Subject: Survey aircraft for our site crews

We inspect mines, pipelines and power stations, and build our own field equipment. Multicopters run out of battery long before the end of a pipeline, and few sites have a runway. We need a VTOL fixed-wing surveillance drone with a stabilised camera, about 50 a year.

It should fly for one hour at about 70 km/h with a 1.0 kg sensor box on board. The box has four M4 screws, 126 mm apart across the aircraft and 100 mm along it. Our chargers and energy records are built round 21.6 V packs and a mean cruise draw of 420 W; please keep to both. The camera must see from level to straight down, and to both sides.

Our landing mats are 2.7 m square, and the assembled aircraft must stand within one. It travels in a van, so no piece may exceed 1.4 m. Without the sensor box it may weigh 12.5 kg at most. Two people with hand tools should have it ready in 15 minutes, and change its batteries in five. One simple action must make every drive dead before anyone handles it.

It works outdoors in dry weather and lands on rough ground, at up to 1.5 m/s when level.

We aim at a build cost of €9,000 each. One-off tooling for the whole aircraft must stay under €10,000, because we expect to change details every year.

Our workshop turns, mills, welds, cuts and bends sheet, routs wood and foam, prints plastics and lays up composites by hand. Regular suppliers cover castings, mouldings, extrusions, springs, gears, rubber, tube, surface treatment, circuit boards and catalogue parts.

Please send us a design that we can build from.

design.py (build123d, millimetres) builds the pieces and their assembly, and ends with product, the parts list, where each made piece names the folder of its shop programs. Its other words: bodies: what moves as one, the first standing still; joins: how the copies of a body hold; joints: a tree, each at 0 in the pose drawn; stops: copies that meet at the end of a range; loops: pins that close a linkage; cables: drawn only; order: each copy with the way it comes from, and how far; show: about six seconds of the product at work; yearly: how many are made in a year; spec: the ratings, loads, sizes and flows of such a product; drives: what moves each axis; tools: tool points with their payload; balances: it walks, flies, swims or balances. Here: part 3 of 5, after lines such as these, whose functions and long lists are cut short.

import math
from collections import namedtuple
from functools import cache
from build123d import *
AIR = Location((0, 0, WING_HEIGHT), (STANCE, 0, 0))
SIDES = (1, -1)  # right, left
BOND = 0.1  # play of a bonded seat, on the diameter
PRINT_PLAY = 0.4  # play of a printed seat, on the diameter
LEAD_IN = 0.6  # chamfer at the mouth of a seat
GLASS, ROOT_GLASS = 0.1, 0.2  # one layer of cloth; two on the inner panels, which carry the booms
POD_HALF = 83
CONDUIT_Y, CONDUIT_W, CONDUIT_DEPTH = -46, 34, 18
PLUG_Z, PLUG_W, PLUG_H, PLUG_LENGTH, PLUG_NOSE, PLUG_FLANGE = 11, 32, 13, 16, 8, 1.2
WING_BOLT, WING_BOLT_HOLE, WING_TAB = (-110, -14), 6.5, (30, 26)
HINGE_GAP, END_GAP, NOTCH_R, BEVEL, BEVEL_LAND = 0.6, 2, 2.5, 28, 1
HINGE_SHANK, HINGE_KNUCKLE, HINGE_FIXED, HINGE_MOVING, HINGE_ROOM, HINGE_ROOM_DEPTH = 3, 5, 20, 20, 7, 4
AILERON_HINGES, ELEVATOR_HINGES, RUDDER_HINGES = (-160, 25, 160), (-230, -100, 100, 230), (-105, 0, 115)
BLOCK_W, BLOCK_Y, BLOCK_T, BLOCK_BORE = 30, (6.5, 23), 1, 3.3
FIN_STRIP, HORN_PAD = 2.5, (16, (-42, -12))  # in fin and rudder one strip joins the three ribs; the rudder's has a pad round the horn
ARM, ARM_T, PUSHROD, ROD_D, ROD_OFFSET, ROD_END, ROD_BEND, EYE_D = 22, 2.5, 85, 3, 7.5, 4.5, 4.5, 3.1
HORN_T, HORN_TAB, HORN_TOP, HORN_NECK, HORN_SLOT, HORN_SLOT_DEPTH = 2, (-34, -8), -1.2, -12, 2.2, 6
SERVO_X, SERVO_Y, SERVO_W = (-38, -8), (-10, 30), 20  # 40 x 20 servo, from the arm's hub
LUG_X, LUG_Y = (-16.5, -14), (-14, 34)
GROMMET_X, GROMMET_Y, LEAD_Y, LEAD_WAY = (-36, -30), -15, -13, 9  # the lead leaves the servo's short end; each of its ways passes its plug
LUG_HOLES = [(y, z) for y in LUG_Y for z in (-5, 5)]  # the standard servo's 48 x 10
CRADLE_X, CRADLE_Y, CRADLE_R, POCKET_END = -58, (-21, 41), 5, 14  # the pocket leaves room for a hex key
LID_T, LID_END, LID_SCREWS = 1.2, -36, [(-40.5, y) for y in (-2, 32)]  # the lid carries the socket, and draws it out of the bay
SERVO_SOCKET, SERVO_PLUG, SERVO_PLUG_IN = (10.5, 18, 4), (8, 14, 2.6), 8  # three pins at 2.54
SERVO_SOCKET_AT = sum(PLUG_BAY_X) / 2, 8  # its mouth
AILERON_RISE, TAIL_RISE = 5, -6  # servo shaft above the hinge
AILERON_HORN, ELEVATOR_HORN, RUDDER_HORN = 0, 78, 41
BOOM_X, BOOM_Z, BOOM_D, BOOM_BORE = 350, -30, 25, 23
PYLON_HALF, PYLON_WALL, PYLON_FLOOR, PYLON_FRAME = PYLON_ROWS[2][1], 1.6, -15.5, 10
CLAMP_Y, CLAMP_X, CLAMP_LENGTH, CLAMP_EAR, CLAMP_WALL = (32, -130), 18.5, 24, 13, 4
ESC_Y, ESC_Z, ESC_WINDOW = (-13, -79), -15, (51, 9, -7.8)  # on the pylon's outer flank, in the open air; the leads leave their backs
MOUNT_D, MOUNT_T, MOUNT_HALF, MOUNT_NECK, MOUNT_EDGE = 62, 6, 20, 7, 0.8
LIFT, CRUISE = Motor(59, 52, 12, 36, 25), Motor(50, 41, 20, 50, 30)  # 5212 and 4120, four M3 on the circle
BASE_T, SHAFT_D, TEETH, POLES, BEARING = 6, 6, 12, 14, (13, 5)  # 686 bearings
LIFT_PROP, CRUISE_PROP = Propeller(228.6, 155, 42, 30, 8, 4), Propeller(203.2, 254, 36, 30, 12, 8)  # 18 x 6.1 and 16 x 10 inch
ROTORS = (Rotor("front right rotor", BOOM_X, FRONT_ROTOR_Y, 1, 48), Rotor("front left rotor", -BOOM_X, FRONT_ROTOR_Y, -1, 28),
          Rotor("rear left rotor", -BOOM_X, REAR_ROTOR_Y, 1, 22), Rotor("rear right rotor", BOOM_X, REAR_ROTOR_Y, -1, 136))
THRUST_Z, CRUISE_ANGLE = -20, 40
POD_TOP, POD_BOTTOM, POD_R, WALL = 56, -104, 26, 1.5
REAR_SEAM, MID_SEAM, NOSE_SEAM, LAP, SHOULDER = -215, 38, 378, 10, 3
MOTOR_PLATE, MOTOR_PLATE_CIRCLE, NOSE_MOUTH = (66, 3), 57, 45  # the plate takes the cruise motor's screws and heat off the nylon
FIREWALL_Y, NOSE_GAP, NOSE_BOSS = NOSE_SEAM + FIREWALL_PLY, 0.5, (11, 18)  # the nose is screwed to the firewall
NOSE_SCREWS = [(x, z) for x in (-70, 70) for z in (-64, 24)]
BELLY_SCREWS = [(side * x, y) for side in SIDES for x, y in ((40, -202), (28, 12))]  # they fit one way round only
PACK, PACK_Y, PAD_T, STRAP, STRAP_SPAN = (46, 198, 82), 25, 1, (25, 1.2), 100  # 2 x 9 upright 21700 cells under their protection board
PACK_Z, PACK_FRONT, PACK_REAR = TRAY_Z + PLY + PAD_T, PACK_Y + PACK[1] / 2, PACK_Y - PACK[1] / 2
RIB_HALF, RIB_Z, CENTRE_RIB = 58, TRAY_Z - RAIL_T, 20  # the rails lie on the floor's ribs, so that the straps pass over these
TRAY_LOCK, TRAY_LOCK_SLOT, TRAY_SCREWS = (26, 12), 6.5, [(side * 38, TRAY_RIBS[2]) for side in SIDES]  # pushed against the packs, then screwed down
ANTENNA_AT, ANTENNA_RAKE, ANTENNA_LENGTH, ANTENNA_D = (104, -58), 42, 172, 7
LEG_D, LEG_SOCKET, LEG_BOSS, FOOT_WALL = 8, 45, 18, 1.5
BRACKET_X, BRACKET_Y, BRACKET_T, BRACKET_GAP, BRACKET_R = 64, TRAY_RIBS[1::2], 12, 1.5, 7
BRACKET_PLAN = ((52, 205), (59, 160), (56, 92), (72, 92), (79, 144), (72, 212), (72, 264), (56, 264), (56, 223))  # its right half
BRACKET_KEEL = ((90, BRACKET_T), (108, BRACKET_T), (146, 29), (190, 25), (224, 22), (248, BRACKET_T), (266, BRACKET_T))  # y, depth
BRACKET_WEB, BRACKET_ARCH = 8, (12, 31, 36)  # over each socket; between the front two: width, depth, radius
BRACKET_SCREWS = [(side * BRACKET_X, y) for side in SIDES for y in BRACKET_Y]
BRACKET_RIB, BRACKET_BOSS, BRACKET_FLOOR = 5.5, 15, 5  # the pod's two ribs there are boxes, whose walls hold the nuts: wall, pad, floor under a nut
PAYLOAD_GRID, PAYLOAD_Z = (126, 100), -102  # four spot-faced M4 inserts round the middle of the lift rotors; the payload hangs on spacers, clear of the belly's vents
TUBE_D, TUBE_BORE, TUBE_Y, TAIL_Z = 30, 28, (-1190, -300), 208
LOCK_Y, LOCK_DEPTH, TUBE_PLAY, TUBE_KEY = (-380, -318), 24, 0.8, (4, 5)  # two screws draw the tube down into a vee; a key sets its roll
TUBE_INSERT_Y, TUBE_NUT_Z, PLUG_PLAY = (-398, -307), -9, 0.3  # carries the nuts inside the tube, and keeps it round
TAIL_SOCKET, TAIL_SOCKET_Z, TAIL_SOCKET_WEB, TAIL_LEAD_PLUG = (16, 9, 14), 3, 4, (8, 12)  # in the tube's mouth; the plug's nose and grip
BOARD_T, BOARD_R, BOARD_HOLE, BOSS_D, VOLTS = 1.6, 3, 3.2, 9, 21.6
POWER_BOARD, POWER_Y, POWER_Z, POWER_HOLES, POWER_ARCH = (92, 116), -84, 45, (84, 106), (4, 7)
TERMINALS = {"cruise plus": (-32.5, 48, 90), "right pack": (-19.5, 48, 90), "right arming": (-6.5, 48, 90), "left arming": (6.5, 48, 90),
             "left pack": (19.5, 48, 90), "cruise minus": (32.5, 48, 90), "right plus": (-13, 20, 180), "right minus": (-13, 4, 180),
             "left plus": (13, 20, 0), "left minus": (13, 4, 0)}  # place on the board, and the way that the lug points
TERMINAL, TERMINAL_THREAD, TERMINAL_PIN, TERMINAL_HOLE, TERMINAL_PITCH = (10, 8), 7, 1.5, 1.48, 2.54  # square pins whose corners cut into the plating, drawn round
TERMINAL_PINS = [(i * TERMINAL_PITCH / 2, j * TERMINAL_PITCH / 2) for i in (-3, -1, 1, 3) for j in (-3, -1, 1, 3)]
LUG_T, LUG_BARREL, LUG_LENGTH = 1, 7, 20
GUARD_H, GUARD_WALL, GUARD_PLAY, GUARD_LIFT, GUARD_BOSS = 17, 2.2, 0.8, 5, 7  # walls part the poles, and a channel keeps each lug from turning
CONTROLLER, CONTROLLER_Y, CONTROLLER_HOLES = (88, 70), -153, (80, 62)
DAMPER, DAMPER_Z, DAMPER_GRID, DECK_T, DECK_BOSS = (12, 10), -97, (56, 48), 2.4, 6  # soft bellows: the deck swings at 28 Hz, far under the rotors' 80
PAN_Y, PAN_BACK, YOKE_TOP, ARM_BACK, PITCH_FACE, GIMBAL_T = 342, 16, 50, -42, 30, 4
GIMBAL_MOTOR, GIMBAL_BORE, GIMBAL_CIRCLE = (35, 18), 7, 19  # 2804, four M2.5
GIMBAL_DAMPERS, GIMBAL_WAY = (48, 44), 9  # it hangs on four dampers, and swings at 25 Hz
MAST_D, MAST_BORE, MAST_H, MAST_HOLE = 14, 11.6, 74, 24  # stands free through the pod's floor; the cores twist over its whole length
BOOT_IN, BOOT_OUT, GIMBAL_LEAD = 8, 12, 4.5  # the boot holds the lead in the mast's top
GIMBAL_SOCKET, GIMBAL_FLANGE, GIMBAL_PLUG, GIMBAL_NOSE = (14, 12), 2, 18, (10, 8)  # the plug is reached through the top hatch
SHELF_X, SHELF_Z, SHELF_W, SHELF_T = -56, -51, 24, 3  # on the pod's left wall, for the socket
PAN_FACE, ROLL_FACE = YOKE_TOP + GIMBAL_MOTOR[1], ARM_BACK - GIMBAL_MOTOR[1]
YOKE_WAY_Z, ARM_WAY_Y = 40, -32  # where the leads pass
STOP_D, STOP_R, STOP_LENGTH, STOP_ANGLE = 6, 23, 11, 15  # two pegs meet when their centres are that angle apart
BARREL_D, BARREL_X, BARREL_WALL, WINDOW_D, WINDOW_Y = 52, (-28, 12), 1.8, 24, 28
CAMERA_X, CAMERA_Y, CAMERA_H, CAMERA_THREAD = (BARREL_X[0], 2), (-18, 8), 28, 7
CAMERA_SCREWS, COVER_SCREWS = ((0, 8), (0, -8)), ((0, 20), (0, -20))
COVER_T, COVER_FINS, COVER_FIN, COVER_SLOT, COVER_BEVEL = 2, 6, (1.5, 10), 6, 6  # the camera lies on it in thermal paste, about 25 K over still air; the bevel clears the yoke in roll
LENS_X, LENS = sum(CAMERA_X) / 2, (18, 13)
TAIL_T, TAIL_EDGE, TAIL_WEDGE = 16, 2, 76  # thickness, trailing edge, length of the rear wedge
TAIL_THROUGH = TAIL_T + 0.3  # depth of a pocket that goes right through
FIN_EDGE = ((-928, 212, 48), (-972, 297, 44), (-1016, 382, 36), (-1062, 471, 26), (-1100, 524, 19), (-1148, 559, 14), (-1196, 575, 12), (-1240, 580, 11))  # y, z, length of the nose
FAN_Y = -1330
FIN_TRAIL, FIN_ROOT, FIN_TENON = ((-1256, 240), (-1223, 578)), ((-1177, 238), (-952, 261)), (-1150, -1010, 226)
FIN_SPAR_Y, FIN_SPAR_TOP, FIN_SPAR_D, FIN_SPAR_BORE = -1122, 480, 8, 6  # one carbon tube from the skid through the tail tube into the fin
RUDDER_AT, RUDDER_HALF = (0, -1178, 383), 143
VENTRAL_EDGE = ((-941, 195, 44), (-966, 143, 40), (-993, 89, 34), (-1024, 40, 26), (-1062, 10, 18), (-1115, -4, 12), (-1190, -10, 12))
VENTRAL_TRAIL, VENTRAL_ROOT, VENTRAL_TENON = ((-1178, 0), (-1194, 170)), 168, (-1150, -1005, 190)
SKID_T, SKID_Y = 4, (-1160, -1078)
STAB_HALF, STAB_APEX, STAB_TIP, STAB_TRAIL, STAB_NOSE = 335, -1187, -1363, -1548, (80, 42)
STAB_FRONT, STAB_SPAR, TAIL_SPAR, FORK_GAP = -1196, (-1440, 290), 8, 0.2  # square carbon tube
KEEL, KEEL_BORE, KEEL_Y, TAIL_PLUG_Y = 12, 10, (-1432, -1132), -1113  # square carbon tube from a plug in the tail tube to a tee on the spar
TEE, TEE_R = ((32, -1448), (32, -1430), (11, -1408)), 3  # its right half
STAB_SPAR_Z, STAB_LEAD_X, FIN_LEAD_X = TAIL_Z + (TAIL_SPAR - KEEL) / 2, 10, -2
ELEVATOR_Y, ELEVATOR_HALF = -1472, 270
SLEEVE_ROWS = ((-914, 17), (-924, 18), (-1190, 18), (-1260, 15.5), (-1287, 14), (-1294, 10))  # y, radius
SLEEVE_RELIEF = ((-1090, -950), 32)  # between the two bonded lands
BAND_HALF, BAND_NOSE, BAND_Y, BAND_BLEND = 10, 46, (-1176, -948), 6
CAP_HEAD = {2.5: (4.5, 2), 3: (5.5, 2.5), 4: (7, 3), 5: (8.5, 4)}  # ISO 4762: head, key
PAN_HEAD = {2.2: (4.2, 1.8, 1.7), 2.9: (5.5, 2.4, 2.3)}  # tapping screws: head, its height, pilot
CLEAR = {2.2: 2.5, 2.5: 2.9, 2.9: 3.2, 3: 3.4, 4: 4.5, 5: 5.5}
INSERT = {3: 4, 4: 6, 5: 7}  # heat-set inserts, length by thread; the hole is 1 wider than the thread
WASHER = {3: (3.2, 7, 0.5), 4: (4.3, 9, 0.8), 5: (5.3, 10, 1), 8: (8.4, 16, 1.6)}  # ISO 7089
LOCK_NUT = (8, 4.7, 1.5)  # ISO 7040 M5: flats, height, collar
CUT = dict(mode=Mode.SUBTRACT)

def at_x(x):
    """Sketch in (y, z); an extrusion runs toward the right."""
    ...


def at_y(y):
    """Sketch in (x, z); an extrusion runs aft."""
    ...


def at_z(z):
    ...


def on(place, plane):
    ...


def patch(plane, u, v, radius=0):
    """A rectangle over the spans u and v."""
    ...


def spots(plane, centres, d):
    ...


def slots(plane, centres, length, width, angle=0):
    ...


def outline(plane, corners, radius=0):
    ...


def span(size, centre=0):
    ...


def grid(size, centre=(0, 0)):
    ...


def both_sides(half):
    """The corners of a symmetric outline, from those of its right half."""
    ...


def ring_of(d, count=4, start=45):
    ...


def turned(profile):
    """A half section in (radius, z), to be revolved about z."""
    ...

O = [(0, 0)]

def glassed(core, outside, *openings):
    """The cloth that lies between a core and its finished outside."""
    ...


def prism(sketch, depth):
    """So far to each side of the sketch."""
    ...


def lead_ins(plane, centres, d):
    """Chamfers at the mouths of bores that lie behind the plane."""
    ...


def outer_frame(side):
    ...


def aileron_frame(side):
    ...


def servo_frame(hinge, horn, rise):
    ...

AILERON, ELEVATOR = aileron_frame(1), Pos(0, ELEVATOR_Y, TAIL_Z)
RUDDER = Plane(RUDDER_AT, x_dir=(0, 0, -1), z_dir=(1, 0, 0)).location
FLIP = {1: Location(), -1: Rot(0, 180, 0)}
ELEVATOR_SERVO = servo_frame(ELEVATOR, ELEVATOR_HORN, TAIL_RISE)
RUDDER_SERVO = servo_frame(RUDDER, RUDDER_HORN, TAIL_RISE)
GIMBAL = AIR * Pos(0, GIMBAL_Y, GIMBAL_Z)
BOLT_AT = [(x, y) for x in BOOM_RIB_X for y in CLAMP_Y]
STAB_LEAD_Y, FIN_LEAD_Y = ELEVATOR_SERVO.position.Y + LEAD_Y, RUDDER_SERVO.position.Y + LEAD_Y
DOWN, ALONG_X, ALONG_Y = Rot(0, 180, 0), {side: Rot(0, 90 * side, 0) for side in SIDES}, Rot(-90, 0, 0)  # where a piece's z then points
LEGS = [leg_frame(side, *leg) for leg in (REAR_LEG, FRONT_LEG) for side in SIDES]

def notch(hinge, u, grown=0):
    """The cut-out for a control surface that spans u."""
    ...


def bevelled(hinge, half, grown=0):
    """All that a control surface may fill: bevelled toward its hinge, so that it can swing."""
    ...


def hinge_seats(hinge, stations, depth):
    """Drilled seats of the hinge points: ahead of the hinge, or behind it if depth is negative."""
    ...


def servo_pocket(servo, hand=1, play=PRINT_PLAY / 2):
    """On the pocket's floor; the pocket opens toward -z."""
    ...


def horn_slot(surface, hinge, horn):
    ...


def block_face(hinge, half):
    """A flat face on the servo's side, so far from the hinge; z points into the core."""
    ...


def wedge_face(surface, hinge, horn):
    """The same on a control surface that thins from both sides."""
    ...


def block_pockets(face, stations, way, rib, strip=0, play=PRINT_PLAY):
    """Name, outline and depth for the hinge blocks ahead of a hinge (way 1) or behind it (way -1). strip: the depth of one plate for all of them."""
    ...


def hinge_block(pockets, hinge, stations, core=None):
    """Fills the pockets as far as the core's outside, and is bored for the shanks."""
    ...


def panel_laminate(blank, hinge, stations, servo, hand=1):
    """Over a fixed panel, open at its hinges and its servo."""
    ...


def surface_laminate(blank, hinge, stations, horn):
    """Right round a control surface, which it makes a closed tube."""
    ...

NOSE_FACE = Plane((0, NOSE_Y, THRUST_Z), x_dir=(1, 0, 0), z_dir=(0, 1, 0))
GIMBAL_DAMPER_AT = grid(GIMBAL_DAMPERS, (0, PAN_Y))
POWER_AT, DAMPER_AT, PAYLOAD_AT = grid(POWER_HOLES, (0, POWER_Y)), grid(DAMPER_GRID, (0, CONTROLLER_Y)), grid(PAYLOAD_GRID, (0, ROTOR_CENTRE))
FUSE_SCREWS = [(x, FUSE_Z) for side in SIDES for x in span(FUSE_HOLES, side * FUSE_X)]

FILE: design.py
def make_leg_bracket():
    legs, (wide, deep, radius) = [AIR.inverse() * leg for leg in LEGS], BRACKET_ARCH
    keel = [(BRACKET_KEEL[0][0], 0), *BRACKET_KEEL, (BRACKET_KEEL[-1][0], 0)]
    web = [(0, 0), (LEG_SOCKET - 1, 0), (LEG_SOCKET - 1, 8), (LEG_SOCKET - 15, 24), (0, 8)]
    front, centre = [(legs[2] * Pos(0, 0, run)).position for run in (0, LEG_SOCKET - 5)], (0, POD_BOTTOM - deep - radius)
    with BuildSketch(at_y(front[0].Y)) as arch:
        add(outline(Plane.XY, [*[(at.X, at.Z) for at in front], centre, *[(-at.X, at.Z) for at in front[::-1]]]))
        add(spots(Plane.XY, [centre], 2 * radius), **CUT)
    with BuildPart() as bracket:
        extrude(outline(at_z(POD_BOTTOM), both_sides(BRACKET_PLAN), BRACKET_R), -LEG_SOCKET)
        extrude(outline(at_x(0), [(y, POD_BOTTOM - depth) for y, depth in keel]), POD_HALF, both=True, mode=Mode.INTERSECT)
        extrude(arch.sketch, wide / 2, both=True)
        for leg in legs:
            along = Plane(leg).z_dir
            extrude(spots(on(leg, at_z(-4)), O, LEG_BOSS), LEG_SOCKET + 4)
            extrude(outline(Plane(leg.position, x_dir=along, z_dir=along.cross(Vector(0, 0, 1))), web), BRACKET_WEB / 2, both=True)
        split(bisect_by=at_z(POD_BOTTOM - BRACKET_GAP), keep=Keep.BOTTOM)
        extrude(spots(at_z(POD_BOTTOM), BRACKET_SCREWS, BRACKET_BOSS), -BRACKET_GAP)
        for leg in legs:
            extrude(spots(Plane(leg), O, LEG_D + PRINT_PLAY), LEG_SOCKET + 20, **CUT)
            add(lead_ins(on(leg, at_z(LEG_SOCKET)), O, LEG_D + PRINT_PLAY), **CUT)
        extrude(spots(at_z(POD_BOTTOM), BRACKET_SCREWS, CLEAR[5]), -BRACKET_T, **CUT)
    return bracket.part


def make_foot():
    with BuildPart() as foot:
        Sphere(LEG_D / 2 + FOOT_WALL, arc_size1=0, align=(Align.CENTER, Align.CENTER, Align.MIN))
        extrude(spots(Plane.XY, O, LEG_D + 2 * FOOT_WALL), -14)
        extrude(spots(Plane.XY, O, LEG_D - 0.3), -14, **CUT)
    return foot.part


# ================================================================ boards
def make_board(size, holes, pins=()):
    with BuildPart() as board:
        extrude(patch(Plane.XY, span(size[0]), span(size[1]), BOARD_R), BOARD_T)
        extrude(spots(Plane.XY, grid(holes), BOARD_HOLE), BOARD_T, **CUT)
        if pins:
            extrude(spots(Plane.XY, pins, TERMINAL_HOLE), BOARD_T, **CUT)
    return board.part


def make_power_board():
    return make_board(POWER_BOARD, POWER_HOLES, [(x + u, y + v) for x, y, _ in TERMINALS.values() for u, v in TERMINAL_PINS])


def make_terminal():
    with BuildPart() as terminal:
        extrude(patch(Plane.XY, span(TERMINAL[0]), span(TERMINAL[0])), TERMINAL[1])
        extrude(spots(at_z(TERMINAL[1]), O, 5), -TERMINAL_THREAD, **CUT)
        extrude(spots(Plane.XY, TERMINAL_PINS, TERMINAL_PIN), -BOARD_T - 1)
    return terminal.part


def make_ring_lug():
    """The lead leaves along x."""
    with BuildPart() as lug:
        extrude(spots(Plane.XY, O, TERMINAL[0]), LUG_T)
        extrude(patch(Plane.XY, (0, LUG_LENGTH / 2), span(LUG_BARREL - 1)), LUG_T)
        extrude(spots(at_x(LUG_LENGTH), [(0, LUG_BARREL / 2 - 0.2)], LUG_BARREL), 8 - LUG_LENGTH)
        Hole(WASHER[5][0] / 2)
    return lug.part


def make_terminal_guard():
    """On the power board's face, under its two front screws."""
    pocket, channel = TERMINAL[0] + GUARD_PLAY, LUG_BARREL + GUARD_PLAY
    rim, cheek, screws = pocket / 2 + GUARD_WALL, channel / 2 + GUARD_WALL, grid(POWER_HOLES)[1::2]
    (row_x, row_y, _), (pair_x, plus_y, _), minus_y = TERMINALS["cruise minus"], TERMINALS["left plus"], TERMINALS["left minus"][1]
    lifted, rest = at_z(GUARD_LIFT), GUARD_H - GUARD_LIFT
    with BuildPart() as guard:
        extrude(patch(Plane.XY, span(2 * (row_x + rim)), span(2 * rim, row_y), 1), GUARD_H)
        extrude(patch(lifted, span(2 * (row_x + cheek)), (row_y, row_y + LUG_LENGTH + 2), 1), rest)
        extrude(spots(Plane.XY, screws, GUARD_BOSS), GUARD_H)
        extrude(patch(lifted, span(2 * (pair_x + LUG_LENGTH)), (minus_y + pocket / 2, plus_y - pocket / 2)), rest)
        extrude(patch(at_z(TERMINAL[1]), span(3), (plus_y - pocket / 2, row_y)), GUARD_H - TERMINAL[1])  # bridges the shunts
        for side in SIDES:
            extrude(patch(lifted, (side * (pair_x + pocket / 2), side * (pair_x + LUG_LENGTH)), (minus_y - cheek, plus_y + cheek)), rest)
        for x, y, angle in TERMINALS.values():
            place = Location((x, y, 0), (0, 0, angle))
            extrude(patch(Plane(place), span(pocket), span(pocket)), GUARD_H, **CUT)
            extrude(patch(on(place, at_z(TERMINAL[1] - GUARD_PLAY)), (0, 2 * LUG_LENGTH), span(channel)), GUARD_H, **CUT)
        extrude(spots(Plane.XY, screws, CLEAR[3]), GUARD_H, **CUT)
    return guard.part


def make_flight_controller():
    return make_board(CONTROLLER, CONTROLLER_HOLES)


def make_avionics_deck():
    with BuildPart() as deck:
        extrude(patch(Plane.XY, span(CONTROLLER[0]), span(CONTROLLER[1]), 4), DECK_T)
        extrude(patch(Plane.XY, span(DAMPER_GRID[0] - 14), span(DAMPER_GRID[1]), 8), DECK_T, **CUT)
        extrude(spots(Plane.XY, grid(CONTROLLER_HOLES), 7), DECK_T + DECK_BOSS)
        extrude(spots(Plane.XY, grid(CONTROLLER_HOLES), PAN_HEAD[2.9][2]), DECK_T + DECK_BOSS, **CUT)
        extrude(spots(Plane.XY, grid(DAMPER_GRID), CLEAR[3]), DECK_T, **CUT)
    return deck.part


def make_damper():
    """A thin silicone bellows, with a stud below and a nut above."""
    r, h, end, wall = DAMPER[0] / 2, DAMPER[1], 1.5, 0.8
    bellows = [(r - end, end), (r, 0.4 * h), (r, 0.6 * h), (r - end, h - end)]
    with BuildPart() as damper:
        revolve(turned([(0, -5), (1.5, -5), (1.5, 0), (r - end, 0), *bellows, (r - end, h), (1.5, h), (1.5, h - 4.5), (2.6, h - 4.5), (2.6, h - end),
                        *[(x - wall, z) for x, z in bellows[::-1]], (0, end)]), Axis.Z)
    return damper.part


# ================================================================ gimbal
GimbalAxis = namedtuple("GimbalAxis", "name base peg travel")  # base: the stator's; peg: where the moving stop stands on it; the controller stays 5 degrees inside the travel
PAN, ROLL, PITCH = GIMBAL_AXES = (GimbalAxis("gimbal pan", Pos(0, -PAN_BACK, PAN_FACE) * DOWN, -90, (-165, 165)),
                                  GimbalAxis("gimbal roll", Pos(0, ROLL_FACE, 0) * ALONG_Y, 90, (-45, 45)),
                                  GimbalAxis("gimbal pitch", Pos(PITCH_FACE, 0, 0) * ALONG_X[-1], 55, (-95, 25)))


def make_gimbal_stator():
    with BuildPart() as stator:
        r = GIMBAL_MOTOR[0] / 2
        revolve(turned([(GIMBAL_BORE / 2 + 1, 0), (r, 0), (r, 6), (14, 6), (14, 11.5), (GIMBAL_BORE / 2 + 1, 11.5)]), Axis.Z)
        extrude(spots(Plane.XY, ring_of(GIMBAL_CIRCLE), 2.5), 5, **CUT)
    return stator.part


def make_gimbal_rotor():
    with BuildPart() as rotor:
        r, h, shaft = GIMBAL_MOTOR[0] / 2, GIMBAL_MOTOR[1], GIMBAL_BORE / 2 + 0.97
        revolve(turned([(GIMBAL_BORE / 2, 0.5), (shaft, 0.5), (shaft, 11.6), (14.4, 11.6), (14.4, 6.5), (r, 6.5), (r, h - 1), (r - 1, h), (GIMBAL_BORE / 2, h)]), Axis.Z)
        extrude(spots(at_z(h), ring_of(GIMBAL_CIRCLE), 2.5), -5, **CUT)
    return rotor.part


def motor_holes(axis, moving=False, way=GIMBAL_BORE + 6):
    """Four screws and the leads' way, through the plate on the stator or on the rotor."""
    with BuildPart() as holes:
        with BuildSketch(on(axis.base, at_z(GIMBAL_MOTOR[1] if moving else -GIMBAL_T))):
            Circle(way / 2)
            with PolarLocations(GIMBAL_CIRCLE / 2, 4, 45):
                Circle(CLEAR[2.5] / 2)
        extrude(amount=GIMBAL_T)
    return holes.part

def stop_pegs(axis, moving=False):
    """Each stands beside the motor, on an ear of that plate."""
    angles = {axis.peg} if moving else {(axis.peg - end - math.copysign(STOP_ANGLE, end)) % 360 for end in axis.travel}
    face, way = (GIMBAL_MOTOR[1], -1) if moving else (0, 1)
    with BuildPart() as pegs:
        for angle in sorted(angles):
            plane = on(axis.base * Rot(0, 0, angle), at_z(face))
            extrude(slots(plane, [(STOP_R - 5, 0)], STOP_D + 12, STOP_D + 2), -way * GIMBAL_T)
            extrude(spots(plane, [(STOP_R, 0)], STOP_D), way * STOP_LENGTH)
    return pegs.part


def make_gimbal_socket():
    """From its mouth; its flange lies on the shelf."""
    with BuildPart() as socket:
        extrude(spots(Plane.XY, O, GIMBAL_SOCKET[0]), -GIMBAL_SOCKET[1])
        extrude(spots(Plane.XY, O, GIMBAL_SOCKET[0] + 4), -GIMBAL_FLANGE)
        extrude(spots(Plane.XY, O, GIMBAL_NOSE[0] - 0.06), -GIMBAL_NOSE[1], **CUT)
    return socket.part


def make_gimbal_plug():
    nose, r = GIMBAL_NOSE[0] / 2, GIMBAL_SOCKET[0] / 2
    with BuildPart() as plug:
        revolve(turned([(0, -GIMBAL_NOSE[1]), (nose - LEAD_IN, -GIMBAL_NOSE[1]), (nose, LEAD_IN - GIMBAL_NOSE[1]), (nose, 0), (r, 0), (r, GIMBAL_PLUG - 5), (4, GIMBAL_PLUG), (0, GIMBAL_PLUG)]), Axis.Z)
    return plug.part


def make_harness_boot():
    """It grips the jacket of the gimbal's lead, whose cores branch just under it."""
    r, bore = (MAST_BORE - BOND) / 2, GIMBAL_LEAD / 2
    with BuildPart() as boot:
        revolve(turned([(bore, -BOOT_IN), (r, -BOOT_IN), (r, 0), (MAST_D / 2, 0), (MAST_D / 2, 2), (bore + 1, BOOT_OUT), (bore, BOOT_OUT)]), Axis.Z)
    return boot.part


def make_gimbal_hanger():
    """Hangs on the dampers, and carries the pan motor."""
    face, centre = at_z(PAN_FACE), [(0, -PAN_BACK)]
    slant = math.degrees(math.atan2(*GIMBAL_DAMPERS[::-1]))
    with BuildPart() as hanger:
        extrude(spots(face, centre, GIMBAL_MOTOR[0] + 4), GIMBAL_T)
        for side in SIDES:
            extrude(slots(face, centre, math.hypot(*GIMBAL_DAMPERS) + DAMPER[0], DAMPER[0], side * slant), GIMBAL_T)
        add(stop_pegs(PAN))
        extrude(spots(face, centre, MAST_D), GIMBAL_T + MAST_H)
        extrude(spots(face, centre, MAST_BORE), GIMBAL_T + MAST_H, **CUT)
        add(motor_holes(PAN, way=MAST_BORE), **CUT)
        extrude(spots(face, grid(GIMBAL_DAMPERS, *centre), CLEAR[3]), GIMBAL_T, **CUT)
    return hanger.part


def make_gimbal_yoke():
    """From the pan motor back and down to the roll motor."""
    r, back, under = GIMBAL_MOTOR[0] / 2 - 2, ROLL_FACE - GIMBAL_T, YOKE_TOP - GIMBAL_T
    flange = [(ROLL_FACE, under), (-PAN_BACK - 6, under), (ARM_BACK - 4, under - 8), (ROLL_FACE, r)]
    with BuildPart() as yoke:
        extrude(patch(at_z(under), span(2 * r), (back - r, r - PAN_BACK), r - 1), GIMBAL_T)
        extrude(patch(at_y(ROLL_FACE), span(2 * r), (-r, YOKE_TOP + r), r - 1), GIMBAL_T)
        extrude(patch(at_x(0), (back, r), (-r, YOKE_TOP)), r, both=True, mode=Mode.INTERSECT)
        for x in (-r, r - 3):
            extrude(outline(at_x(x), flange), 3, dir=(1, 0, 0))
        add([stop_pegs(PAN, True), stop_pegs(ROLL)])
        add([motor_holes(PAN, True), motor_holes(ROLL)], **CUT)
        extrude(spots(at_y(ROLL_FACE), [(0, YOKE_WAY_Z)], GIMBAL_WAY), GIMBAL_T, **CUT)
    return yoke.part


def make_gimbal_arm():
    """From the roll motor round to the pitch motor."""
    r, out = GIMBAL_MOTOR[0] / 2 - 2, PITCH_FACE + GIMBAL_T
    with BuildPart() as arm:
        extrude(patch(at_y(ARM_BACK + GIMBAL_T), (-r, out + r), span(2 * r), r - 1), GIMBAL_T)
        extrude(patch(at_x(PITCH_FACE), (ARM_BACK - r, r), span(2 * r), r - 1), GIMBAL_T)
        extrude(patch(at_z(0), (-r, out), (ARM_BACK, r)), r, both=True, mode=Mode.INTERSECT)
        for z in (-r, r - 3):
            extrude(outline(at_z(z), [(PITCH_FACE - 18, ARM_BACK + 1), (out - 1, ARM_BACK + 1), (out - 1, ARM_BACK + 22)]), 3)
        add([stop_pegs(ROLL, True), stop_pegs(PITCH)])
        add([motor_holes(ROLL, True), motor_holes(PITCH)], **CUT)
        extrude(spots(at_x(PITCH_FACE), [(ARM_WAY_Y, 0)], GIMBAL_WAY), GIMBAL_T, **CUT)
    return arm.part


def make_camera_housing():
    length = BARREL_X[1] - BARREL_X[0]
    with BuildPart() as housing:
        extrude(spots(at_x(BARREL_X[0]), O, BARREL_D), length)
        chamfer(housing.edges().group_by(Axis.X)[-1], 2)
        extrude(spots(at_y(WINDOW_Y + 1), [(LENS_X, 0)], WINDOW_D + 5), 12)
        extrude(spots(at_x(BARREL_X[0]), O, BARREL_D - 2 * BARREL_WALL), length - GIMBAL_T, **CUT)
        extrude(spots(at_x(BARREL_X[0]), COVER_SCREWS, 9), length - 1)
        add(stop_pegs(PITCH, True))
        extrude(spots(at_x(BARREL_X[0]), COVER_SCREWS, PAN_HEAD[2.2][2]), 7, **CUT)
        extrude(spots(at_y(WINDOW_Y + 1), [(LENS_X, 0)], WINDOW_D + PRINT_PLAY), 2, **CUT)
        extrude(spots(at_y(WINDOW_Y + 1), [(LENS_X, 0)], WINDOW_D - 4), 12, **CUT)
        add(motor_holes(PITCH, True), **CUT)
    return housing.part


COVER_FIN_Y = [(k - (COVER_FINS - 1) / 2) * (COVER_FIN[0] + COVER_SLOT) for k in range(COVER_FINS)]


def make_camera_cover():
    """Closes the barrel, and is the camera's heat sink; z points outward."""
    with BuildPart() as cover:
        extrude(spots(Plane.XY, O, BARREL_D), COVER_T + COVER_FIN[1])
        chamfer(cover.edges().group_by(Axis.Z)[-1], COVER_BEVEL)
        with BuildSketch(at_z(COVER_T)):
            Rectangle(2 * BARREL_D, 2 * BARREL_D)
            with Locations(*[(0, y) for y in COVER_FIN_Y]):
                Rectangle(BARREL_D, COVER_FIN[0], **CUT)
        extrude(amount=COVER_FIN[1], **CUT)
        for screws, d in ((COVER_SCREWS, 2.2), (CAMERA_SCREWS, 2.5)):
            extrude(spots(Plane.XY, [(z, y) for y, z in screws], CLEAR[d]), COVER_T, **CUT)
    return cover.part


def make_camera():
    with BuildPart() as camera:
        extrude(patch(at_x(CAMERA_X[0]), CAMERA_Y, span(CAMERA_H), 2), CAMERA_X[1] - CAMERA_X[0])
        extrude(spots(at_y(CAMERA_Y[1]), [(LENS_X, 0)], LENS[0]), -LENS[1])
        extrude(spots(at_x(CAMERA_X[0]), CAMERA_SCREWS, 2.5), CAMERA_THREAD, **CUT)
    return camera.part


# ================================================================ tail
def tail_section(plane, nose, length, grown):
    """An elliptic nose at the plane's origin, then full thickness along the plane's x."""
    half, tip = TAIL_T / 2 + grown, -1.2 * grown
    with BuildSketch(plane) as sketch:
        with BuildLine():
            for way in SIDES:
                Bezier((tip, 0), (tip, 0.55 * way * half), (0.45 * nose, way * half), (nose, way * half))
            Polyline((nose, half), (length, half), (length, -half), (nose, -half))
        make_face()
    return sketch.sketch


@cache
def upright_slab(edge, grown):
    """Its sections fan out from a point behind the root."""
    pivot, sections = Vector(0, FAN_Y, edge[0][1]), []
    for y, z, nose in edge:
        inward = pivot - Vector(0, y, z)
        sections.append(tail_section(Plane((0, y, z), x_dir=inward, z_dir=inward.cross(Vector(1, 0, 0))), nose, inward.length - 40, grown))
    with BuildPart() as slab:
        loft(sections)
    return slab.part


def trailing_wedge(plane, grown):
    """Thins a slab toward its trailing edge, which lies along the plane's normal; the plane's x points ahead."""
    far, half = 600, TAIL_EDGE / 2 + grown
    rise = half + far * (TAIL_T - TAIL_EDGE) / 2 / TAIL_WEDGE
    with BuildPart() as wedge:
        extrude(outline(plane, [(-grown, half), (-grown, -half), (far - grown, -rise), (far - grown, rise)]), far, both=True)
    return wedge.part


def trailing_plane(line):
    along = Vector(0, *line[1]) - Vector(0, *line[0])
    return Plane((0, *line[0]), x_dir=(0, along.Z, -along.Y), z_dir=along)


STAB_WEDGE = Plane((0, STAB_TRAIL, TAIL_Z), x_dir=(0, 1, 0), z_dir=(1, 0, 0))


def root_z(y):
    (y0, z0), (y1, z1) = FIN_ROOT
    return z0 + (z1 - z0) * (y - y0) / (y1 - y0)


def tenon_outline(tenon, root, way):
    """What is kept of an upright: all beyond its root line, and the tenon."""
    rear, front, end = tenon
    corners = [(-900, root(-900)), (front, root(front)), (front, end), (rear, end), (rear, root(rear)), (-1300, root(-1300)), (-1300, end + way * 400), (-900, end + way * 400)]
    with BuildSketch(at_x(0)) as sketch:
        with BuildLine():
            Polyline(*corners, close=True)
        make_face()
        fillet(sketch.vertices().filter_by(lambda v: rear - 1 < v.X < front + 1), NOTCH_R)
    return sketch.sketch


def spar_groove(start, end):
    """On an upright's left face: name, outline and depth"""
    return "groove for the spar", patch(at_x(-TAIL_T / 2), span(FIN_SPAR_D + BOND, FIN_SPAR_Y), (start, end), NOTCH_R), (TAIL_T + FIN_SPAR_D + BOND) / 2


def fin_blocks(play=PRINT_PLAY):
    return block_pockets(block_face(RUDDER, TAIL_T / 2), RUDDER_HINGES, 1, TAIL_THROUGH, FIN_STRIP, play)


def fin_grooves():
    start = FIN_TENON[2] - 15
    lead = patch(at_x(-TAIL_T / 2), span(LEAD_WAY, FIN_LEAD_Y), (start, RUDDER_SERVO.position.Z - 20), NOTCH_R)
    return [spar_groove(start, FIN_SPAR_TOP + 3), ("groove for the servo's lead", lead, TAIL_T / 2 + 2), *fin_blocks()]


@cache
def fin_blank(grown=0):
    with BuildPart() as blank:
        add(upright_slab(FIN_EDGE, grown))
        add(trailing_wedge(trailing_plane(FIN_TRAIL), grown), mode=Mode.INTERSECT)
        extrude(tenon_outline(FIN_TENON, root_z, 1), TAIL_T, both=True, mode=Mode.INTERSECT)
        extrude(notch(RUDDER, (-RUDDER_HALF, 2 * RUDDER_HALF), grown), TAIL_T, both=True, **CUT)
    return blank.part


def make_fin():
    with BuildPart() as fin:
        add(fin_blank())
        extrude(servo_pocket(RUDDER_SERVO, -1), -30, **CUT)
        for _, groove, depth in fin_grooves():
            extrude(groove, depth, **CUT)
        add(hinge_seats(RUDDER, RUDDER_HINGES, HINGE_FIXED), **CUT)
    return fin.part


def make_fin_hinge_spar():
    return hinge_block(fin_blocks(0), RUDDER, RUDDER_HINGES, fin_blank())


def make_fin_laminate():
    return panel_laminate(fin_blank, RUDDER, RUDDER_HINGES, RUDDER_SERVO, -1)


@cache
def rudder_skin(grown=0):
    with BuildPart() as skin:
        add(trailing_wedge(trailing_plane(FIN_TRAIL), grown))
        add(bevelled(RUDDER, RUDDER_HALF, grown), mode=Mode.INTERSECT)
    return skin.part


def rudder_blocks(play=PRINT_PLAY):
    face, (wide, (rear, front)) = wedge_face(rudder_skin(), RUDDER, RUDDER_HORN), HORN_PAD
    pad = "recess for the horn's pad", patch(face, span(wide + play, RUDDER_HORN), (rear - play / 2, front), NOTCH_R), BLOCK_T
    return [pad, *block_pockets(face, RUDDER_HINGES, -1, TAIL_T - 0.5, BLOCK_T, play)]


def make_rudder_hinge_spar():
    with BuildPart() as spar:
        add(hinge_block(rudder_blocks(0), RUDDER, RUDDER_HINGES, rudder_skin()))
        add(prism(horn_slot(rudder_skin(), RUDDER, RUDDER_HORN), HORN_SLOT_DEPTH), **CUT)
    return spar.part


def make_rudder():
    with BuildPart() as rudder:
        add(rudder_skin())
        for _, pocket, depth in rudder_blocks():
            extrude(pocket, depth, **CUT)
        add(hinge_seats(RUDDER, RUDDER_HINGES, -HINGE_MOVING), **CUT)
        extrude(horn_slot(rudder_skin(), RUDDER, RUDDER_HORN), -HORN_SLOT_DEPTH, **CUT)
    return rudder.part


def make_rudder_laminate():
    return surface_laminate(rudder_skin, RUDDER, RUDDER_HINGES, RUDDER_HORN)


def ventral_groove():
    return spar_groove(-15, VENTRAL_TENON[2] + 15)


@cache
def ventral_blank(grown=0):
    with BuildPart() as blank:
        add(upright_slab(VENTRAL_EDGE, grown))
        add(trailing_wedge(trailing_plane(VENTRAL_TRAIL), grown), mode=Mode.INTERSECT)
        extrude(tenon_outline(VENTRAL_TENON, lambda y: VENTRAL_ROOT, -1), TAIL_T, both=True, mode=Mode.INTERSECT)
        split(bisect_by=at_z(SKID_T))
    return blank.part


def make_ventral_fin():
    with BuildPart() as fin:
        add(ventral_blank())
        extrude(*ventral_groove()[1:], **CUT)
    return fin.part


def make_ventral_laminate():
    return glassed(ventral_blank(), ventral_blank(GLASS))


def make_skid():
    with BuildPart() as skid:
        extrude(slots(at_z(SKID_T), [(0, sum(SKID_Y) / 2)], SKID_Y[1] - SKID_Y[0], TAIL_T, 90), -SKID_T)
        chamfer(skid.edges().group_by(Axis.Z)[0], 2)
        extrude(spots(at_z(SKID_T), [(0, FIN_SPAR_Y)], FIN_SPAR_BORE - PLUG_PLAY), 12, taper=1)
    return skid.part


@cache
def stabiliser_slab(grown):
    rows = ((-STAB_HALF - 1, STAB_TIP, STAB_NOSE[1]), (0, STAB_APEX, STAB_NOSE[0]), (STAB_HALF + 1, STAB_TIP, STAB_NOSE[1]))
    with BuildPart() as slab:
        loft([tail_section(Plane((x, front, TAIL_Z), x_dir=(0, -1, 0), z_dir=(-1, 0, 0)), nose, front - STAB_TRAIL + 10, grown) for x, front, nose in rows], ruled=True)
    return slab.part


def tee_outline(plane, play=0):
    with BuildSketch(plane) as sketch:
        add(outline(Plane.XY, [*TEE, *[(-x, y) for x, y in TEE[::-1]]], TEE_R))
        if play:
            offset(amount=play / 2)
    return sketch.sketch


def stabiliser_grooves():
    """On the underside: name, outline and depth"""
    face, front, floor = at_z(TAIL_Z - TAIL_T / 2), STAB_APEX + 10, (TAIL_T + LEAD_WAY) / 2
    lead_y = span(LEAD_WAY, STAB_LEAD_Y)
    return [("groove for the spar", patch(face, span(2 * STAB_SPAR[1] + 6), span(TAIL_SPAR + BOND, STAB_SPAR[0]), NOTCH_R), STAB_SPAR_Z - TAIL_Z + (TAIL_T + TAIL_SPAR + BOND) / 2),
            ("groove for the keel", patch(face, span(KEEL + BOND), (KEEL_Y[0], front), NOTCH_R), (TAIL_T + KEEL + BOND) / 2),
            ("groove for the servo's lead", patch(face, (0, STAB_LEAD_X + 3), (lead_y[0], front), NOTCH_R), floor),
            ("way to the servo", patch(face, (0, ELEVATOR_HORN + CRADLE_X + 4), lead_y, NOTCH_R), floor),
            ("opening for the tee", tee_outline(face, PRINT_PLAY), TAIL_THROUGH), *block_pockets(block_face(ELEVATOR, TAIL_T / 2), ELEVATOR_HINGES, 1, TAIL_THROUGH)]


@cache
def stabiliser_blank(grown=0):
    with BuildPart() as blank:
        add(stabiliser_slab(grown))
        extrude(slots(at_y(STAB_APEX + 10), [(0, TAIL_Z)], 2 * (STAB_HALF + grown), TAIL_T + 2 + 2 * grown), STAB_APEX - STAB_TRAIL + 30, mode=Mode.INTERSECT)
        add(trailing_wedge(STAB_WEDGE, grown), mode=Mode.INTERSECT)
        split(bisect_by=at_y(STAB_FRONT))
        extrude(notch(ELEVATOR, span(2 * ELEVATOR_HALF), grown), TAIL_T, both=True, **CUT)
    return blank.part


def make_stabiliser():
    with BuildPart() as stabiliser:
        add(stabiliser_blank())
        extrude(servo_pocket(ELEVATOR_SERVO), -30, **CUT)
        for _, groove, depth in stabiliser_grooves():
            extrude(groove, depth, **CUT)
        add(hinge_seats(ELEVATOR, ELEVATOR_HINGES, HINGE_FIXED), **CUT)
    return stabiliser.part


def keel_room(play):
    """What keel and servo lead take where they pass the stabiliser's thin nose"""
    with BuildPart() as room:
        extrude(patch(at_y(TUBE_Y[0]), span(KEEL + play), span(KEEL + play, TAIL_Z)), 40)
        extrude(patch(at_y(TUBE_Y[0]), (0, STAB_LEAD_X + 3), span(LEAD_WAY, TAIL_Z)), 40)
    return room.part


def make_stabiliser_laminate():
    with BuildPart() as glass:
        add(panel_laminate(stabiliser_blank, ELEVATOR, ELEVATOR_HINGES, ELEVATOR_SERVO))
        add(keel_room(2 * PRINT_PLAY), **CUT)
    return glass.part


def make_spar_tee():
    """Joins the stabiliser's spar to the keel, and is bonded to both skins"""
    with BuildPart() as tee:
        extrude(tee_outline(at_z(TAIL_Z)), TAIL_T / 2, both=True)
        extrude(patch(at_x(0), span(TAIL_SPAR + PLUG_PLAY, STAB_SPAR[0]), span(TAIL_SPAR + PLUG_PLAY, STAB_SPAR_Z)), TEE[0][0], both=True, **CUT)
        extrude(patch(at_y(KEEL_Y[0]), span(KEEL + PLUG_PLAY), span(KEEL + PLUG_PLAY, TAIL_Z)), KEEL_Y[0] - TEE[-1][1], **CUT)
    return tee.part


@cache
def elevator_skin(grown=0):
    with BuildPart() as skin:
        add(trailing_wedge(STAB_WEDGE, grown))
        add(bevelled(ELEVATOR, ELEVATOR_HALF, grown), mode=Mode.INTERSECT)
    return skin.part


def elevator_blocks(stations=ELEVATOR_HINGES, play=PRINT_PLAY):
    return block_pockets(wedge_face(elevator_skin(), ELEVATOR, ELEVATOR_HORN), stations, -1, TAIL_T - 0.5, play=play)


def make_elevator_hinge_block():
    return hinge_block(elevator_blocks([0], 0), ELEVATOR, [0], elevator_skin())


def make_elevator():
    with BuildPart() as elevator:
        add(elevator_skin())
        for _, pocket, depth in elevator_blocks():
            extrude(pocket, depth, **CUT)
        add(hinge_seats(ELEVATOR, ELEVATOR_HINGES, -HINGE_MOVING), **CUT)
        extrude(horn_slot(elevator_skin(), ELEVATOR, ELEVATOR_HORN), -HORN_SLOT_DEPTH, **CUT)
    return elevator.part


def make_elevator_laminate():
    return surface_laminate(elevator_skin, ELEVATOR, ELEVATOR_HINGES, ELEVATOR_HORN)


def make_square_tube(size, bore, length):
    with BuildPart() as tube:
        extrude(patch(Plane.XY, span(size), span(size), 0.5), length)
        extrude(patch(Plane.XY, span(bore), span(bore), 0.5), length, **CUT)
    return tube.part


def make_tail_tube():
    with BuildPart() as tube:
        extrude(spots(at_y(TUBE_Y[1]), O, TUBE_D), TUBE_Y[1] - TUBE_Y[0])
        extrude(spots(at_y(TUBE_Y[1]), O, TUBE_BORE), TUBE_Y[1] - TUBE_Y[0], **CUT)
        # For the pod's key, the lock screws, the fin spar and the rudder servo's lead
        extrude(slots(at_z(0), [(0, TUBE_Y[1])], 2 * (TUBE_KEY[1] + 3), TUBE_KEY[0] + PLUG_PLAY, 90), TUBE_D, **CUT)
        extrude(spots(at_z(0), [(0, y) for y in LOCK_Y], CLEAR[5]), -TUBE_D, **CUT)
        extrude(spots(at_z(0), [(0, FIN_SPAR_Y)], FIN_SPAR_D + BOND), TUBE_D, both=True, **CUT)
        extrude(spots(at_z(0), [(FIN_LEAD_X, FIN_LEAD_Y)], LEAD_WAY), TUBE_D, **CUT)
    return tube.part


def tube_plug(y):
    """Fills the tail tube over the span y."""
    with BuildPart() as plug:
        extrude(spots(at_y(y[1]), O, TUBE_BORE - PLUG_PLAY), y[1] - y[0])
        chamfer(plug.edges().filter_by(GeomType.CIRCLE), LEAD_IN)
    return plug.part


def tail_socket_section(y, rim=0):
    return patch(at_y(y), span(TAIL_SOCKET[0] + 2 * rim), span(TAIL_SOCKET[1] + 2 * rim, TAIL_SOCKET_Z), 1)


def make_tube_insert():
    """Bonded into the tube's front end; a web holds the tail's socket, and the leads pass over its two nuts"""
    screws, (rear, front) = [(0, y) for y in LOCK_Y], TUBE_INSERT_Y
    with BuildPart() as bore:
        extrude(spots(at_y(front - TAIL_SOCKET_WEB), O, TUBE_BORE - 4), front - rear)
        for y in LOCK_Y:
            extrude(patch(at_z(TUBE_NUT_Z + 5), span(TUBE_D), span(16, y)), -TUBE_D, **CUT)
    with BuildPart() as insert:
        add(tube_plug(TUBE_INSERT_Y))
        add(bore.part, **CUT)
        extrude(tail_socket_section(front, PRINT_PLAY / 2), TAIL_SOCKET_WEB, **CUT)
        with BuildSketch(at_z(TUBE_NUT_Z)):
            with Locations(*screws):
                RegularPolygon((LOCK_NUT[0] + PLUG_PLAY) / 2, 6, major_radius=False)
        extrude(amount=TUBE_D, **CUT)
        extrude(spots(at_z(0), screws, CLEAR[5]), -TUBE_D, **CUT)
    return insert.part


def make_tail_socket():
    with BuildPart() as socket:
        extrude(tail_socket_section(TUBE_Y[1]), TAIL_SOCKET[2])
        extrude(tail_socket_section(TUBE_Y[1], 1), TUBE_Y[1] - TUBE_INSERT_Y[1])
        extrude(tail_socket_section(TUBE_Y[1], -1.53), TAIL_LEAD_PLUG[0], **CUT)
    return socket.part


def make_tail_lead_plug():
    """It comes out of the pod with the tail, on the slack of its lead"""
    nose, grip = TAIL_LEAD_PLUG
    with BuildPart() as plug:
        extrude(tail_socket_section(TUBE_Y[1]), -grip)
        extrude(tail_socket_section(TUBE_Y[1], -1.5), nose)
        chamfer(plug.edges().group_by(Axis.Y)[0], LEAD_IN)
    return plug.part


def make_tail_plug():
    """Bonded into the tube's rear end and pinned by the fin spar; it holds the keel, and a flute passes the elevator servo's lead"""
    with BuildPart() as plug:
        add(tube_plug((TUBE_Y[0], TAIL_PLUG_Y)))
        extrude(patch(at_y(KEEL_Y[1]), span(KEEL + PLUG_PLAY), span(KEEL + PLUG_PLAY)), KEEL_Y[1] - TUBE_Y[0], **CUT)
        for side in SIDES:
            extrude(patch(at_y(TAIL_PLUG_Y), (side * (KEEL / 2 + 2), side * TUBE_D), span(KEEL), 2), TAIL_PLUG_Y - TUBE_Y[0], **CUT)
        extrude(spots(at_z(0), [(0, FIN_SPAR_Y)], FIN_SPAR_D + PRINT_PLAY), TUBE_D, both=True, **CUT)
    return plug.part


def band_section(z, rear, inset=0):
    """The plan of the pedestals that take the fin and the ventral fin."""
    half, nose = BAND_HALF - inset, BAND_Y[1] - BAND_NOSE
    with BuildSketch(at_z(z)) as sketch:
        with Locations((0, nose)):
            Ellipse(half, BAND_NOSE - 3 * inset)
        with Locations((0, (nose + rear) / 2)):
            Rectangle(2 * half, nose - rear)
    return sketch.sketch


def make_tail_mount():
    """A sleeve on the tail tube, with a pedestal above and below and a fork for the stabiliser."""
    with BuildPart() as upper:
        extrude(band_section(TAIL_Z, BAND_Y[0]), 60)
        extrude(outline(at_x(0), [(y, root_z(y)) for y in (-900, -1300)] + [(-1300, 300), (-900, 300)]), TAIL_T, both=True, **CUT)
    with BuildPart() as fork:
        add(stabiliser_slab(GLASS + FORK_GAP))
        split(bisect_by=at_y(STAB_FRONT))
    with BuildPart() as mount:
        revolve(outline(at_z(TAIL_Z), [(0, SLEEVE_ROWS[0][0]), *[(r, y) for y, r in SLEEVE_ROWS], (0, SLEEVE_ROWS[-1][0])]), Axis((0, 0, TAIL_Z), (0, 1, 0)))
        add(upper.part)
        fillet(mount.edges(Select.NEW).filter_by(lambda edge: edge.center().Y > BAND_Y[0] + 1), BAND_BLEND)
        extrude(band_section(TAIL_Z, VENTRAL_TRAIL[1][0]), VENTRAL_ROOT - TAIL_Z)
        extrude(spots(at_y(SLEEVE_ROWS[0][0]), [(0, TAIL_Z)], TUBE_D + PRINT_PLAY), SLEEVE_ROWS[0][0] - TUBE_Y[0], **CUT)
        add(lead_ins(Plane((0, SLEEVE_ROWS[0][0], TAIL_Z), z_dir=(0, 1, 0)), O, TUBE_D + PRINT_PLAY), **CUT)
        (rear, front), d = SLEEVE_RELIEF
        extrude(spots(at_y(front), [(0, TAIL_Z)], d), front - rear, **CUT)
        add(keel_room(PRINT_PLAY), **CUT)
        extrude(spots(at_z(TAIL_Z), [(0, FIN_SPAR_Y)], FIN_SPAR_D + PRINT_PLAY), TUBE_D, both=True, **CUT)
        for (rear, front, end), way in ((FIN_TENON, 1), (VENTRAL_TENON, -1)):  # mortises
            extrude(patch(at_z(end), span(TAIL_T + 2 * GLASS + PRINT_PLAY), (rear - NOTCH_R, front + NOTCH_R)), way * 60, **CUT)
        extrude(spots(at_z(TAIL_Z), [(FIN_LEAD_X, FIN_LEAD_Y)], LEAD_WAY + 1), TUBE_D, **CUT)
        add(fork.part, **CUT)
        for z, way in ((FIN_TENON[2], 1), (VENTRAL_TENON[2], -1)):  # hollow noses
            extrude(slots(at_z(z), [(0, BAND_Y[1] - 38)], 30, 10, 90), way * 60, **CUT)
        extrude(patch(at_z(VENTRAL_TENON[2]), span(TAIL_T), (VENTRAL_TRAIL[1][0] + 2, VENTRAL_TENON[0] - 5), 2), -60, **CUT)
    return mount.part


# ================================================================ standard parts
@cache
def make_cap_screw(d, length):
    head, key = CAP_HEAD[d]
    with BuildPart() as screw:
        revolve(turned([(0, -length), (d / 2, -length), (d / 2, 0), (head / 2, 0), (head / 2, 0.9 * d), (0.45 * head, d), (0, d)]), Axis.Z)
        with BuildSketch(at_z(d)):
            RegularPolygon(key / 2, 6, major_radius=False)
        extrude(amount=-0.55 * d, **CUT)
    return screw.part


@cache
def make_tapping_screw(d, length):
    head, high, _ = PAN_HEAD[d]
    with BuildPart() as screw:
        revolve(turned([(0, -length), (0.1 * d, -length), (d / 2, 0.8 * d - length), (d / 2, 0), (head / 2, 0), (head / 2, 0.58 * high), (0.33 * head, high), (0, high)]), Axis.Z)
        for angle in (0, 90):
            extrude(slots(at_z(high), O, d, d / 4, angle), -high / 2, **CUT)
    return screw.part


def make_ring(bore, d, z0, z1):
    """A washer, insert, magnet or pane."""
    with BuildPart() as ring:
        revolve(turned([(bore / 2, z0), (d / 2, z0), (d / 2, z1), (bore / 2, z1)]), Axis.Z)
    return ring.part


def make_dowel(d, length):
    with BuildPart() as dowel:
        extrude(spots(Plane.XY, O, d), length)
        chamfer(dowel.edges().filter_by(GeomType.CIRCLE), d / 10)
    return dowel.part


def make_insert(d):
    return make_ring(d, d + 1, -INSERT[d], 0)


def make_washer(d):
    return make_ring(*WASHER[d][:2], 0, WASHER[d][2])


def make_nut(d, flats, high, collar=0):
    with BuildPart() as nut:
        with BuildSketch():
            RegularPolygon(flats / 2, 6, major_radius=False)
        extrude(amount=high)
        if collar:
            extrude(spots(at_z(high), O, flats - 1), collar)
        Hole(d / 2)
    return nut.part


def make_spacer(d, flats, long, stud, tapped):
    """Its stud points along -z."""
    with BuildPart() as spacer:
        with BuildSketch():
            RegularPolygon(flats / 2, 6, major_radius=False)
        extrude(amount=long)
        extrude(spots(Plane.XY, O, d), -stud)
        extrude(spots(at_z(long), O, d), -tapped, **CUT)
    return spacer.part


# ================================================================ where the copies stand
WING = {side: AIR * outer_frame(side) for side in SIDES}
Linkage = namedtuple("Linkage", "name hinge horn rise hand hinges travel fixed")
LINKAGES = (
    Linkage("right aileron", WING[1] * aileron_frame(1), AILERON_HORN, AILERON_RISE, 1, AILERON_HINGES, 20, "Right outer wing-1"),
    Linkage("left aileron", WING[-1] * aileron_frame(-1), -AILERON_HORN, AILERON_RISE, -1, [-x for x in AILERON_HINGES], 20, "Left outer wing-1"),
    Linkage("elevator", ELEVATOR, ELEVATOR_HORN, TAIL_RISE, 1, ELEVATOR_HINGES, 20, "Stabiliser-1"),
    Linkage("rudder", RUDDER, RUDDER_HORN, TAIL_RISE, -1, RUDDER_HINGES, 25, "Fin-1"))
SHAFTS = [servo_frame(k.hinge, k.horn, k.rise) for k in LINKAGES]
SERVOS = [shaft * FLIP[k.hand] for shaft, k in zip(SHAFTS, LINKAGES)]
RODS = [k.hinge * Pos(k.horn, 0, -ARM) * Rot(math.degrees(math.asin(k.rise / PUSHROD)), 0, 0) * FLIP[k.hand] for k in LINKAGES]
HINGES = [k.hinge * Pos(x, 0, 0) for k in LINKAGES for x in k.hinges]
AILERON_POINTS = HINGES[:2 * len(AILERON_HINGES)]
LIDS = [servo * Pos(0, 0, -k.hand * (SERVO_W + LID_T) / 2) for servo, k in zip(SERVOS, LINKAGES)]
SERVO_SOCKETS = [servo * Pos(*SERVO_SOCKET_AT, -k.hand * (SERVO_W - SERVO_SOCKET[2]) / 2) for servo, k in zip(SERVOS, LINKAGES)]
MOUNTS = [AIR * Location((r.x, r.y, BOOM_Z), (0, 0, 180 * (r.y > 0))) for r in ROTORS]
LIFT_BASES = [mount * Pos(0, 0, -MOUNT_T) * DOWN for mount in MOUNTS]
LIFT_HUBS = [AIR * Location((r.x, r.y, BOOM_Z - MOUNT_T - LIFT.length - LIFT_PROP.thick / 2), (0, 0, r.angle)) for r in ROTORS]
PLATES = [hub * Pos(0, 0, -LIFT_PROP.thick / 2) * DOWN for hub in LIFT_HUBS]
NOSE = AIR * NOSE_FACE.location
CRUISE_BASE = NOSE * Pos(0, 0, MOTOR_PLATE[1])
CRUISE_HUB = CRUISE_BASE * Pos(0, 0, CRUISE.length + CRUISE_PROP.thick / 2) * Rot(0, 0, CRUISE_ANGLE)
BEARING_Z = lambda motor: (1, motor.length - 8 - BEARING[1])
ESCS = ([AIR * Pos(side * (BOOM_X + PYLON_HALF), y, ESC_Z) * ALONG_X[side] for side in SIDES for y in ESC_Y]
        + [AIR * Plane((0, FIREWALL_Y, THRUST_Z), x_dir=(0, 0, -1), z_dir=(0, 1, 0)).location])

WING_BOLTS = [AIR * Pos(side * POD_HALF, *WING_BOLT) * ALONG_X[side] for side in SIDES]
PLUGS = [AIR * Pos(side * POD_HALF, CONDUIT_Y, PLUG_Z) * FLIP[side] for side in SIDES]
LOCKS = [Pos(0, y, TAIL_Z - LOCK_DEPTH) * DOWN for y in LOCK_Y]
BELLY_SEATS, LEG_SEATS, HANGER_SEATS = ([AIR * Pos(*at, POD_BOTTOM) * DOWN for at in screws] for screws in (BELLY_SCREWS, BRACKET_SCREWS, GIMBAL_DAMPER_AT))
PAYLOAD_SEATS = [AIR * Pos(*at, PAYLOAD_Z) * DOWN for at in PAYLOAD_AT]
RIB_SEATS = [AIR * Pos(side * x, y, 0) * DOWN for side in SIDES for x, y in BOLT_AT]
CLAMP_SEATS = [seat * Pos(0, 0, CLAMP_EAR - BOOM_Z) for seat in RIB_SEATS]
NOSE_SEATS = [AIR * Pos(x, FIREWALL_Y, z) * ALONG_Y * DOWN for x, z in NOSE_SCREWS]
PLATE_SEATS = [NOSE * Pos(*at, 0) for at in ring_of(MOTOR_PLATE_CIRCLE)]
SERVO_SEATS = [place * Pos(LUG_X[0], *at) * ALONG_X[1] for place in SERVOS for at in LUG_HOLES]
FUSE_SEATS = [AIR * Pos(x, MID_SEAM, z) * ALONG_Y for x, z in FUSE_SCREWS]
POWER_SEATS, DAMPER_SEATS = [AIR * Pos(*at, POWER_Z) * DOWN for at in POWER_AT], [AIR * Pos(*at, DAMPER_Z) for at in DAMPER_AT]
POWER = AIR * Pos(0, POWER_Y, POWER_Z) * DOWN
LUGS = [POWER * Location((x, y, BOARD_T + TERMINAL[1]), (0, 0, angle)) for x, y, angle in TERMINALS.values()]
PACKS = [AIR * Pos(side * PACK[0] / 2, PACK_Y, PACK_Z) for side in SIDES]
TRAY_SEATS = [AIR * Pos(*at, RIB_Z) for at in TRAY_SCREWS]
WHIP = Vector(0, -math.sin(math.radians(ANTENNA_RAKE)), -math.cos(math.radians(ANTENNA_RAKE)))
ANTENNAS = [AIR * Plane((side * POD_HALF, *ANTENNA_AT), x_dir=WHIP, z_dir=(side, 0, 0)).location for side in SIDES]
GIMBAL_MOUTH, MAST_TOP = AIR * Pos(SHELF_X, PAN_Y, SHELF_Z + GIMBAL_FLANGE), GIMBAL * Pos(0, -PAN_BACK, PAN_FACE + GIMBAL_T + MAST_H)
GIMBAL_BASES = [GIMBAL * axis.base for axis in GIMBAL_AXES]
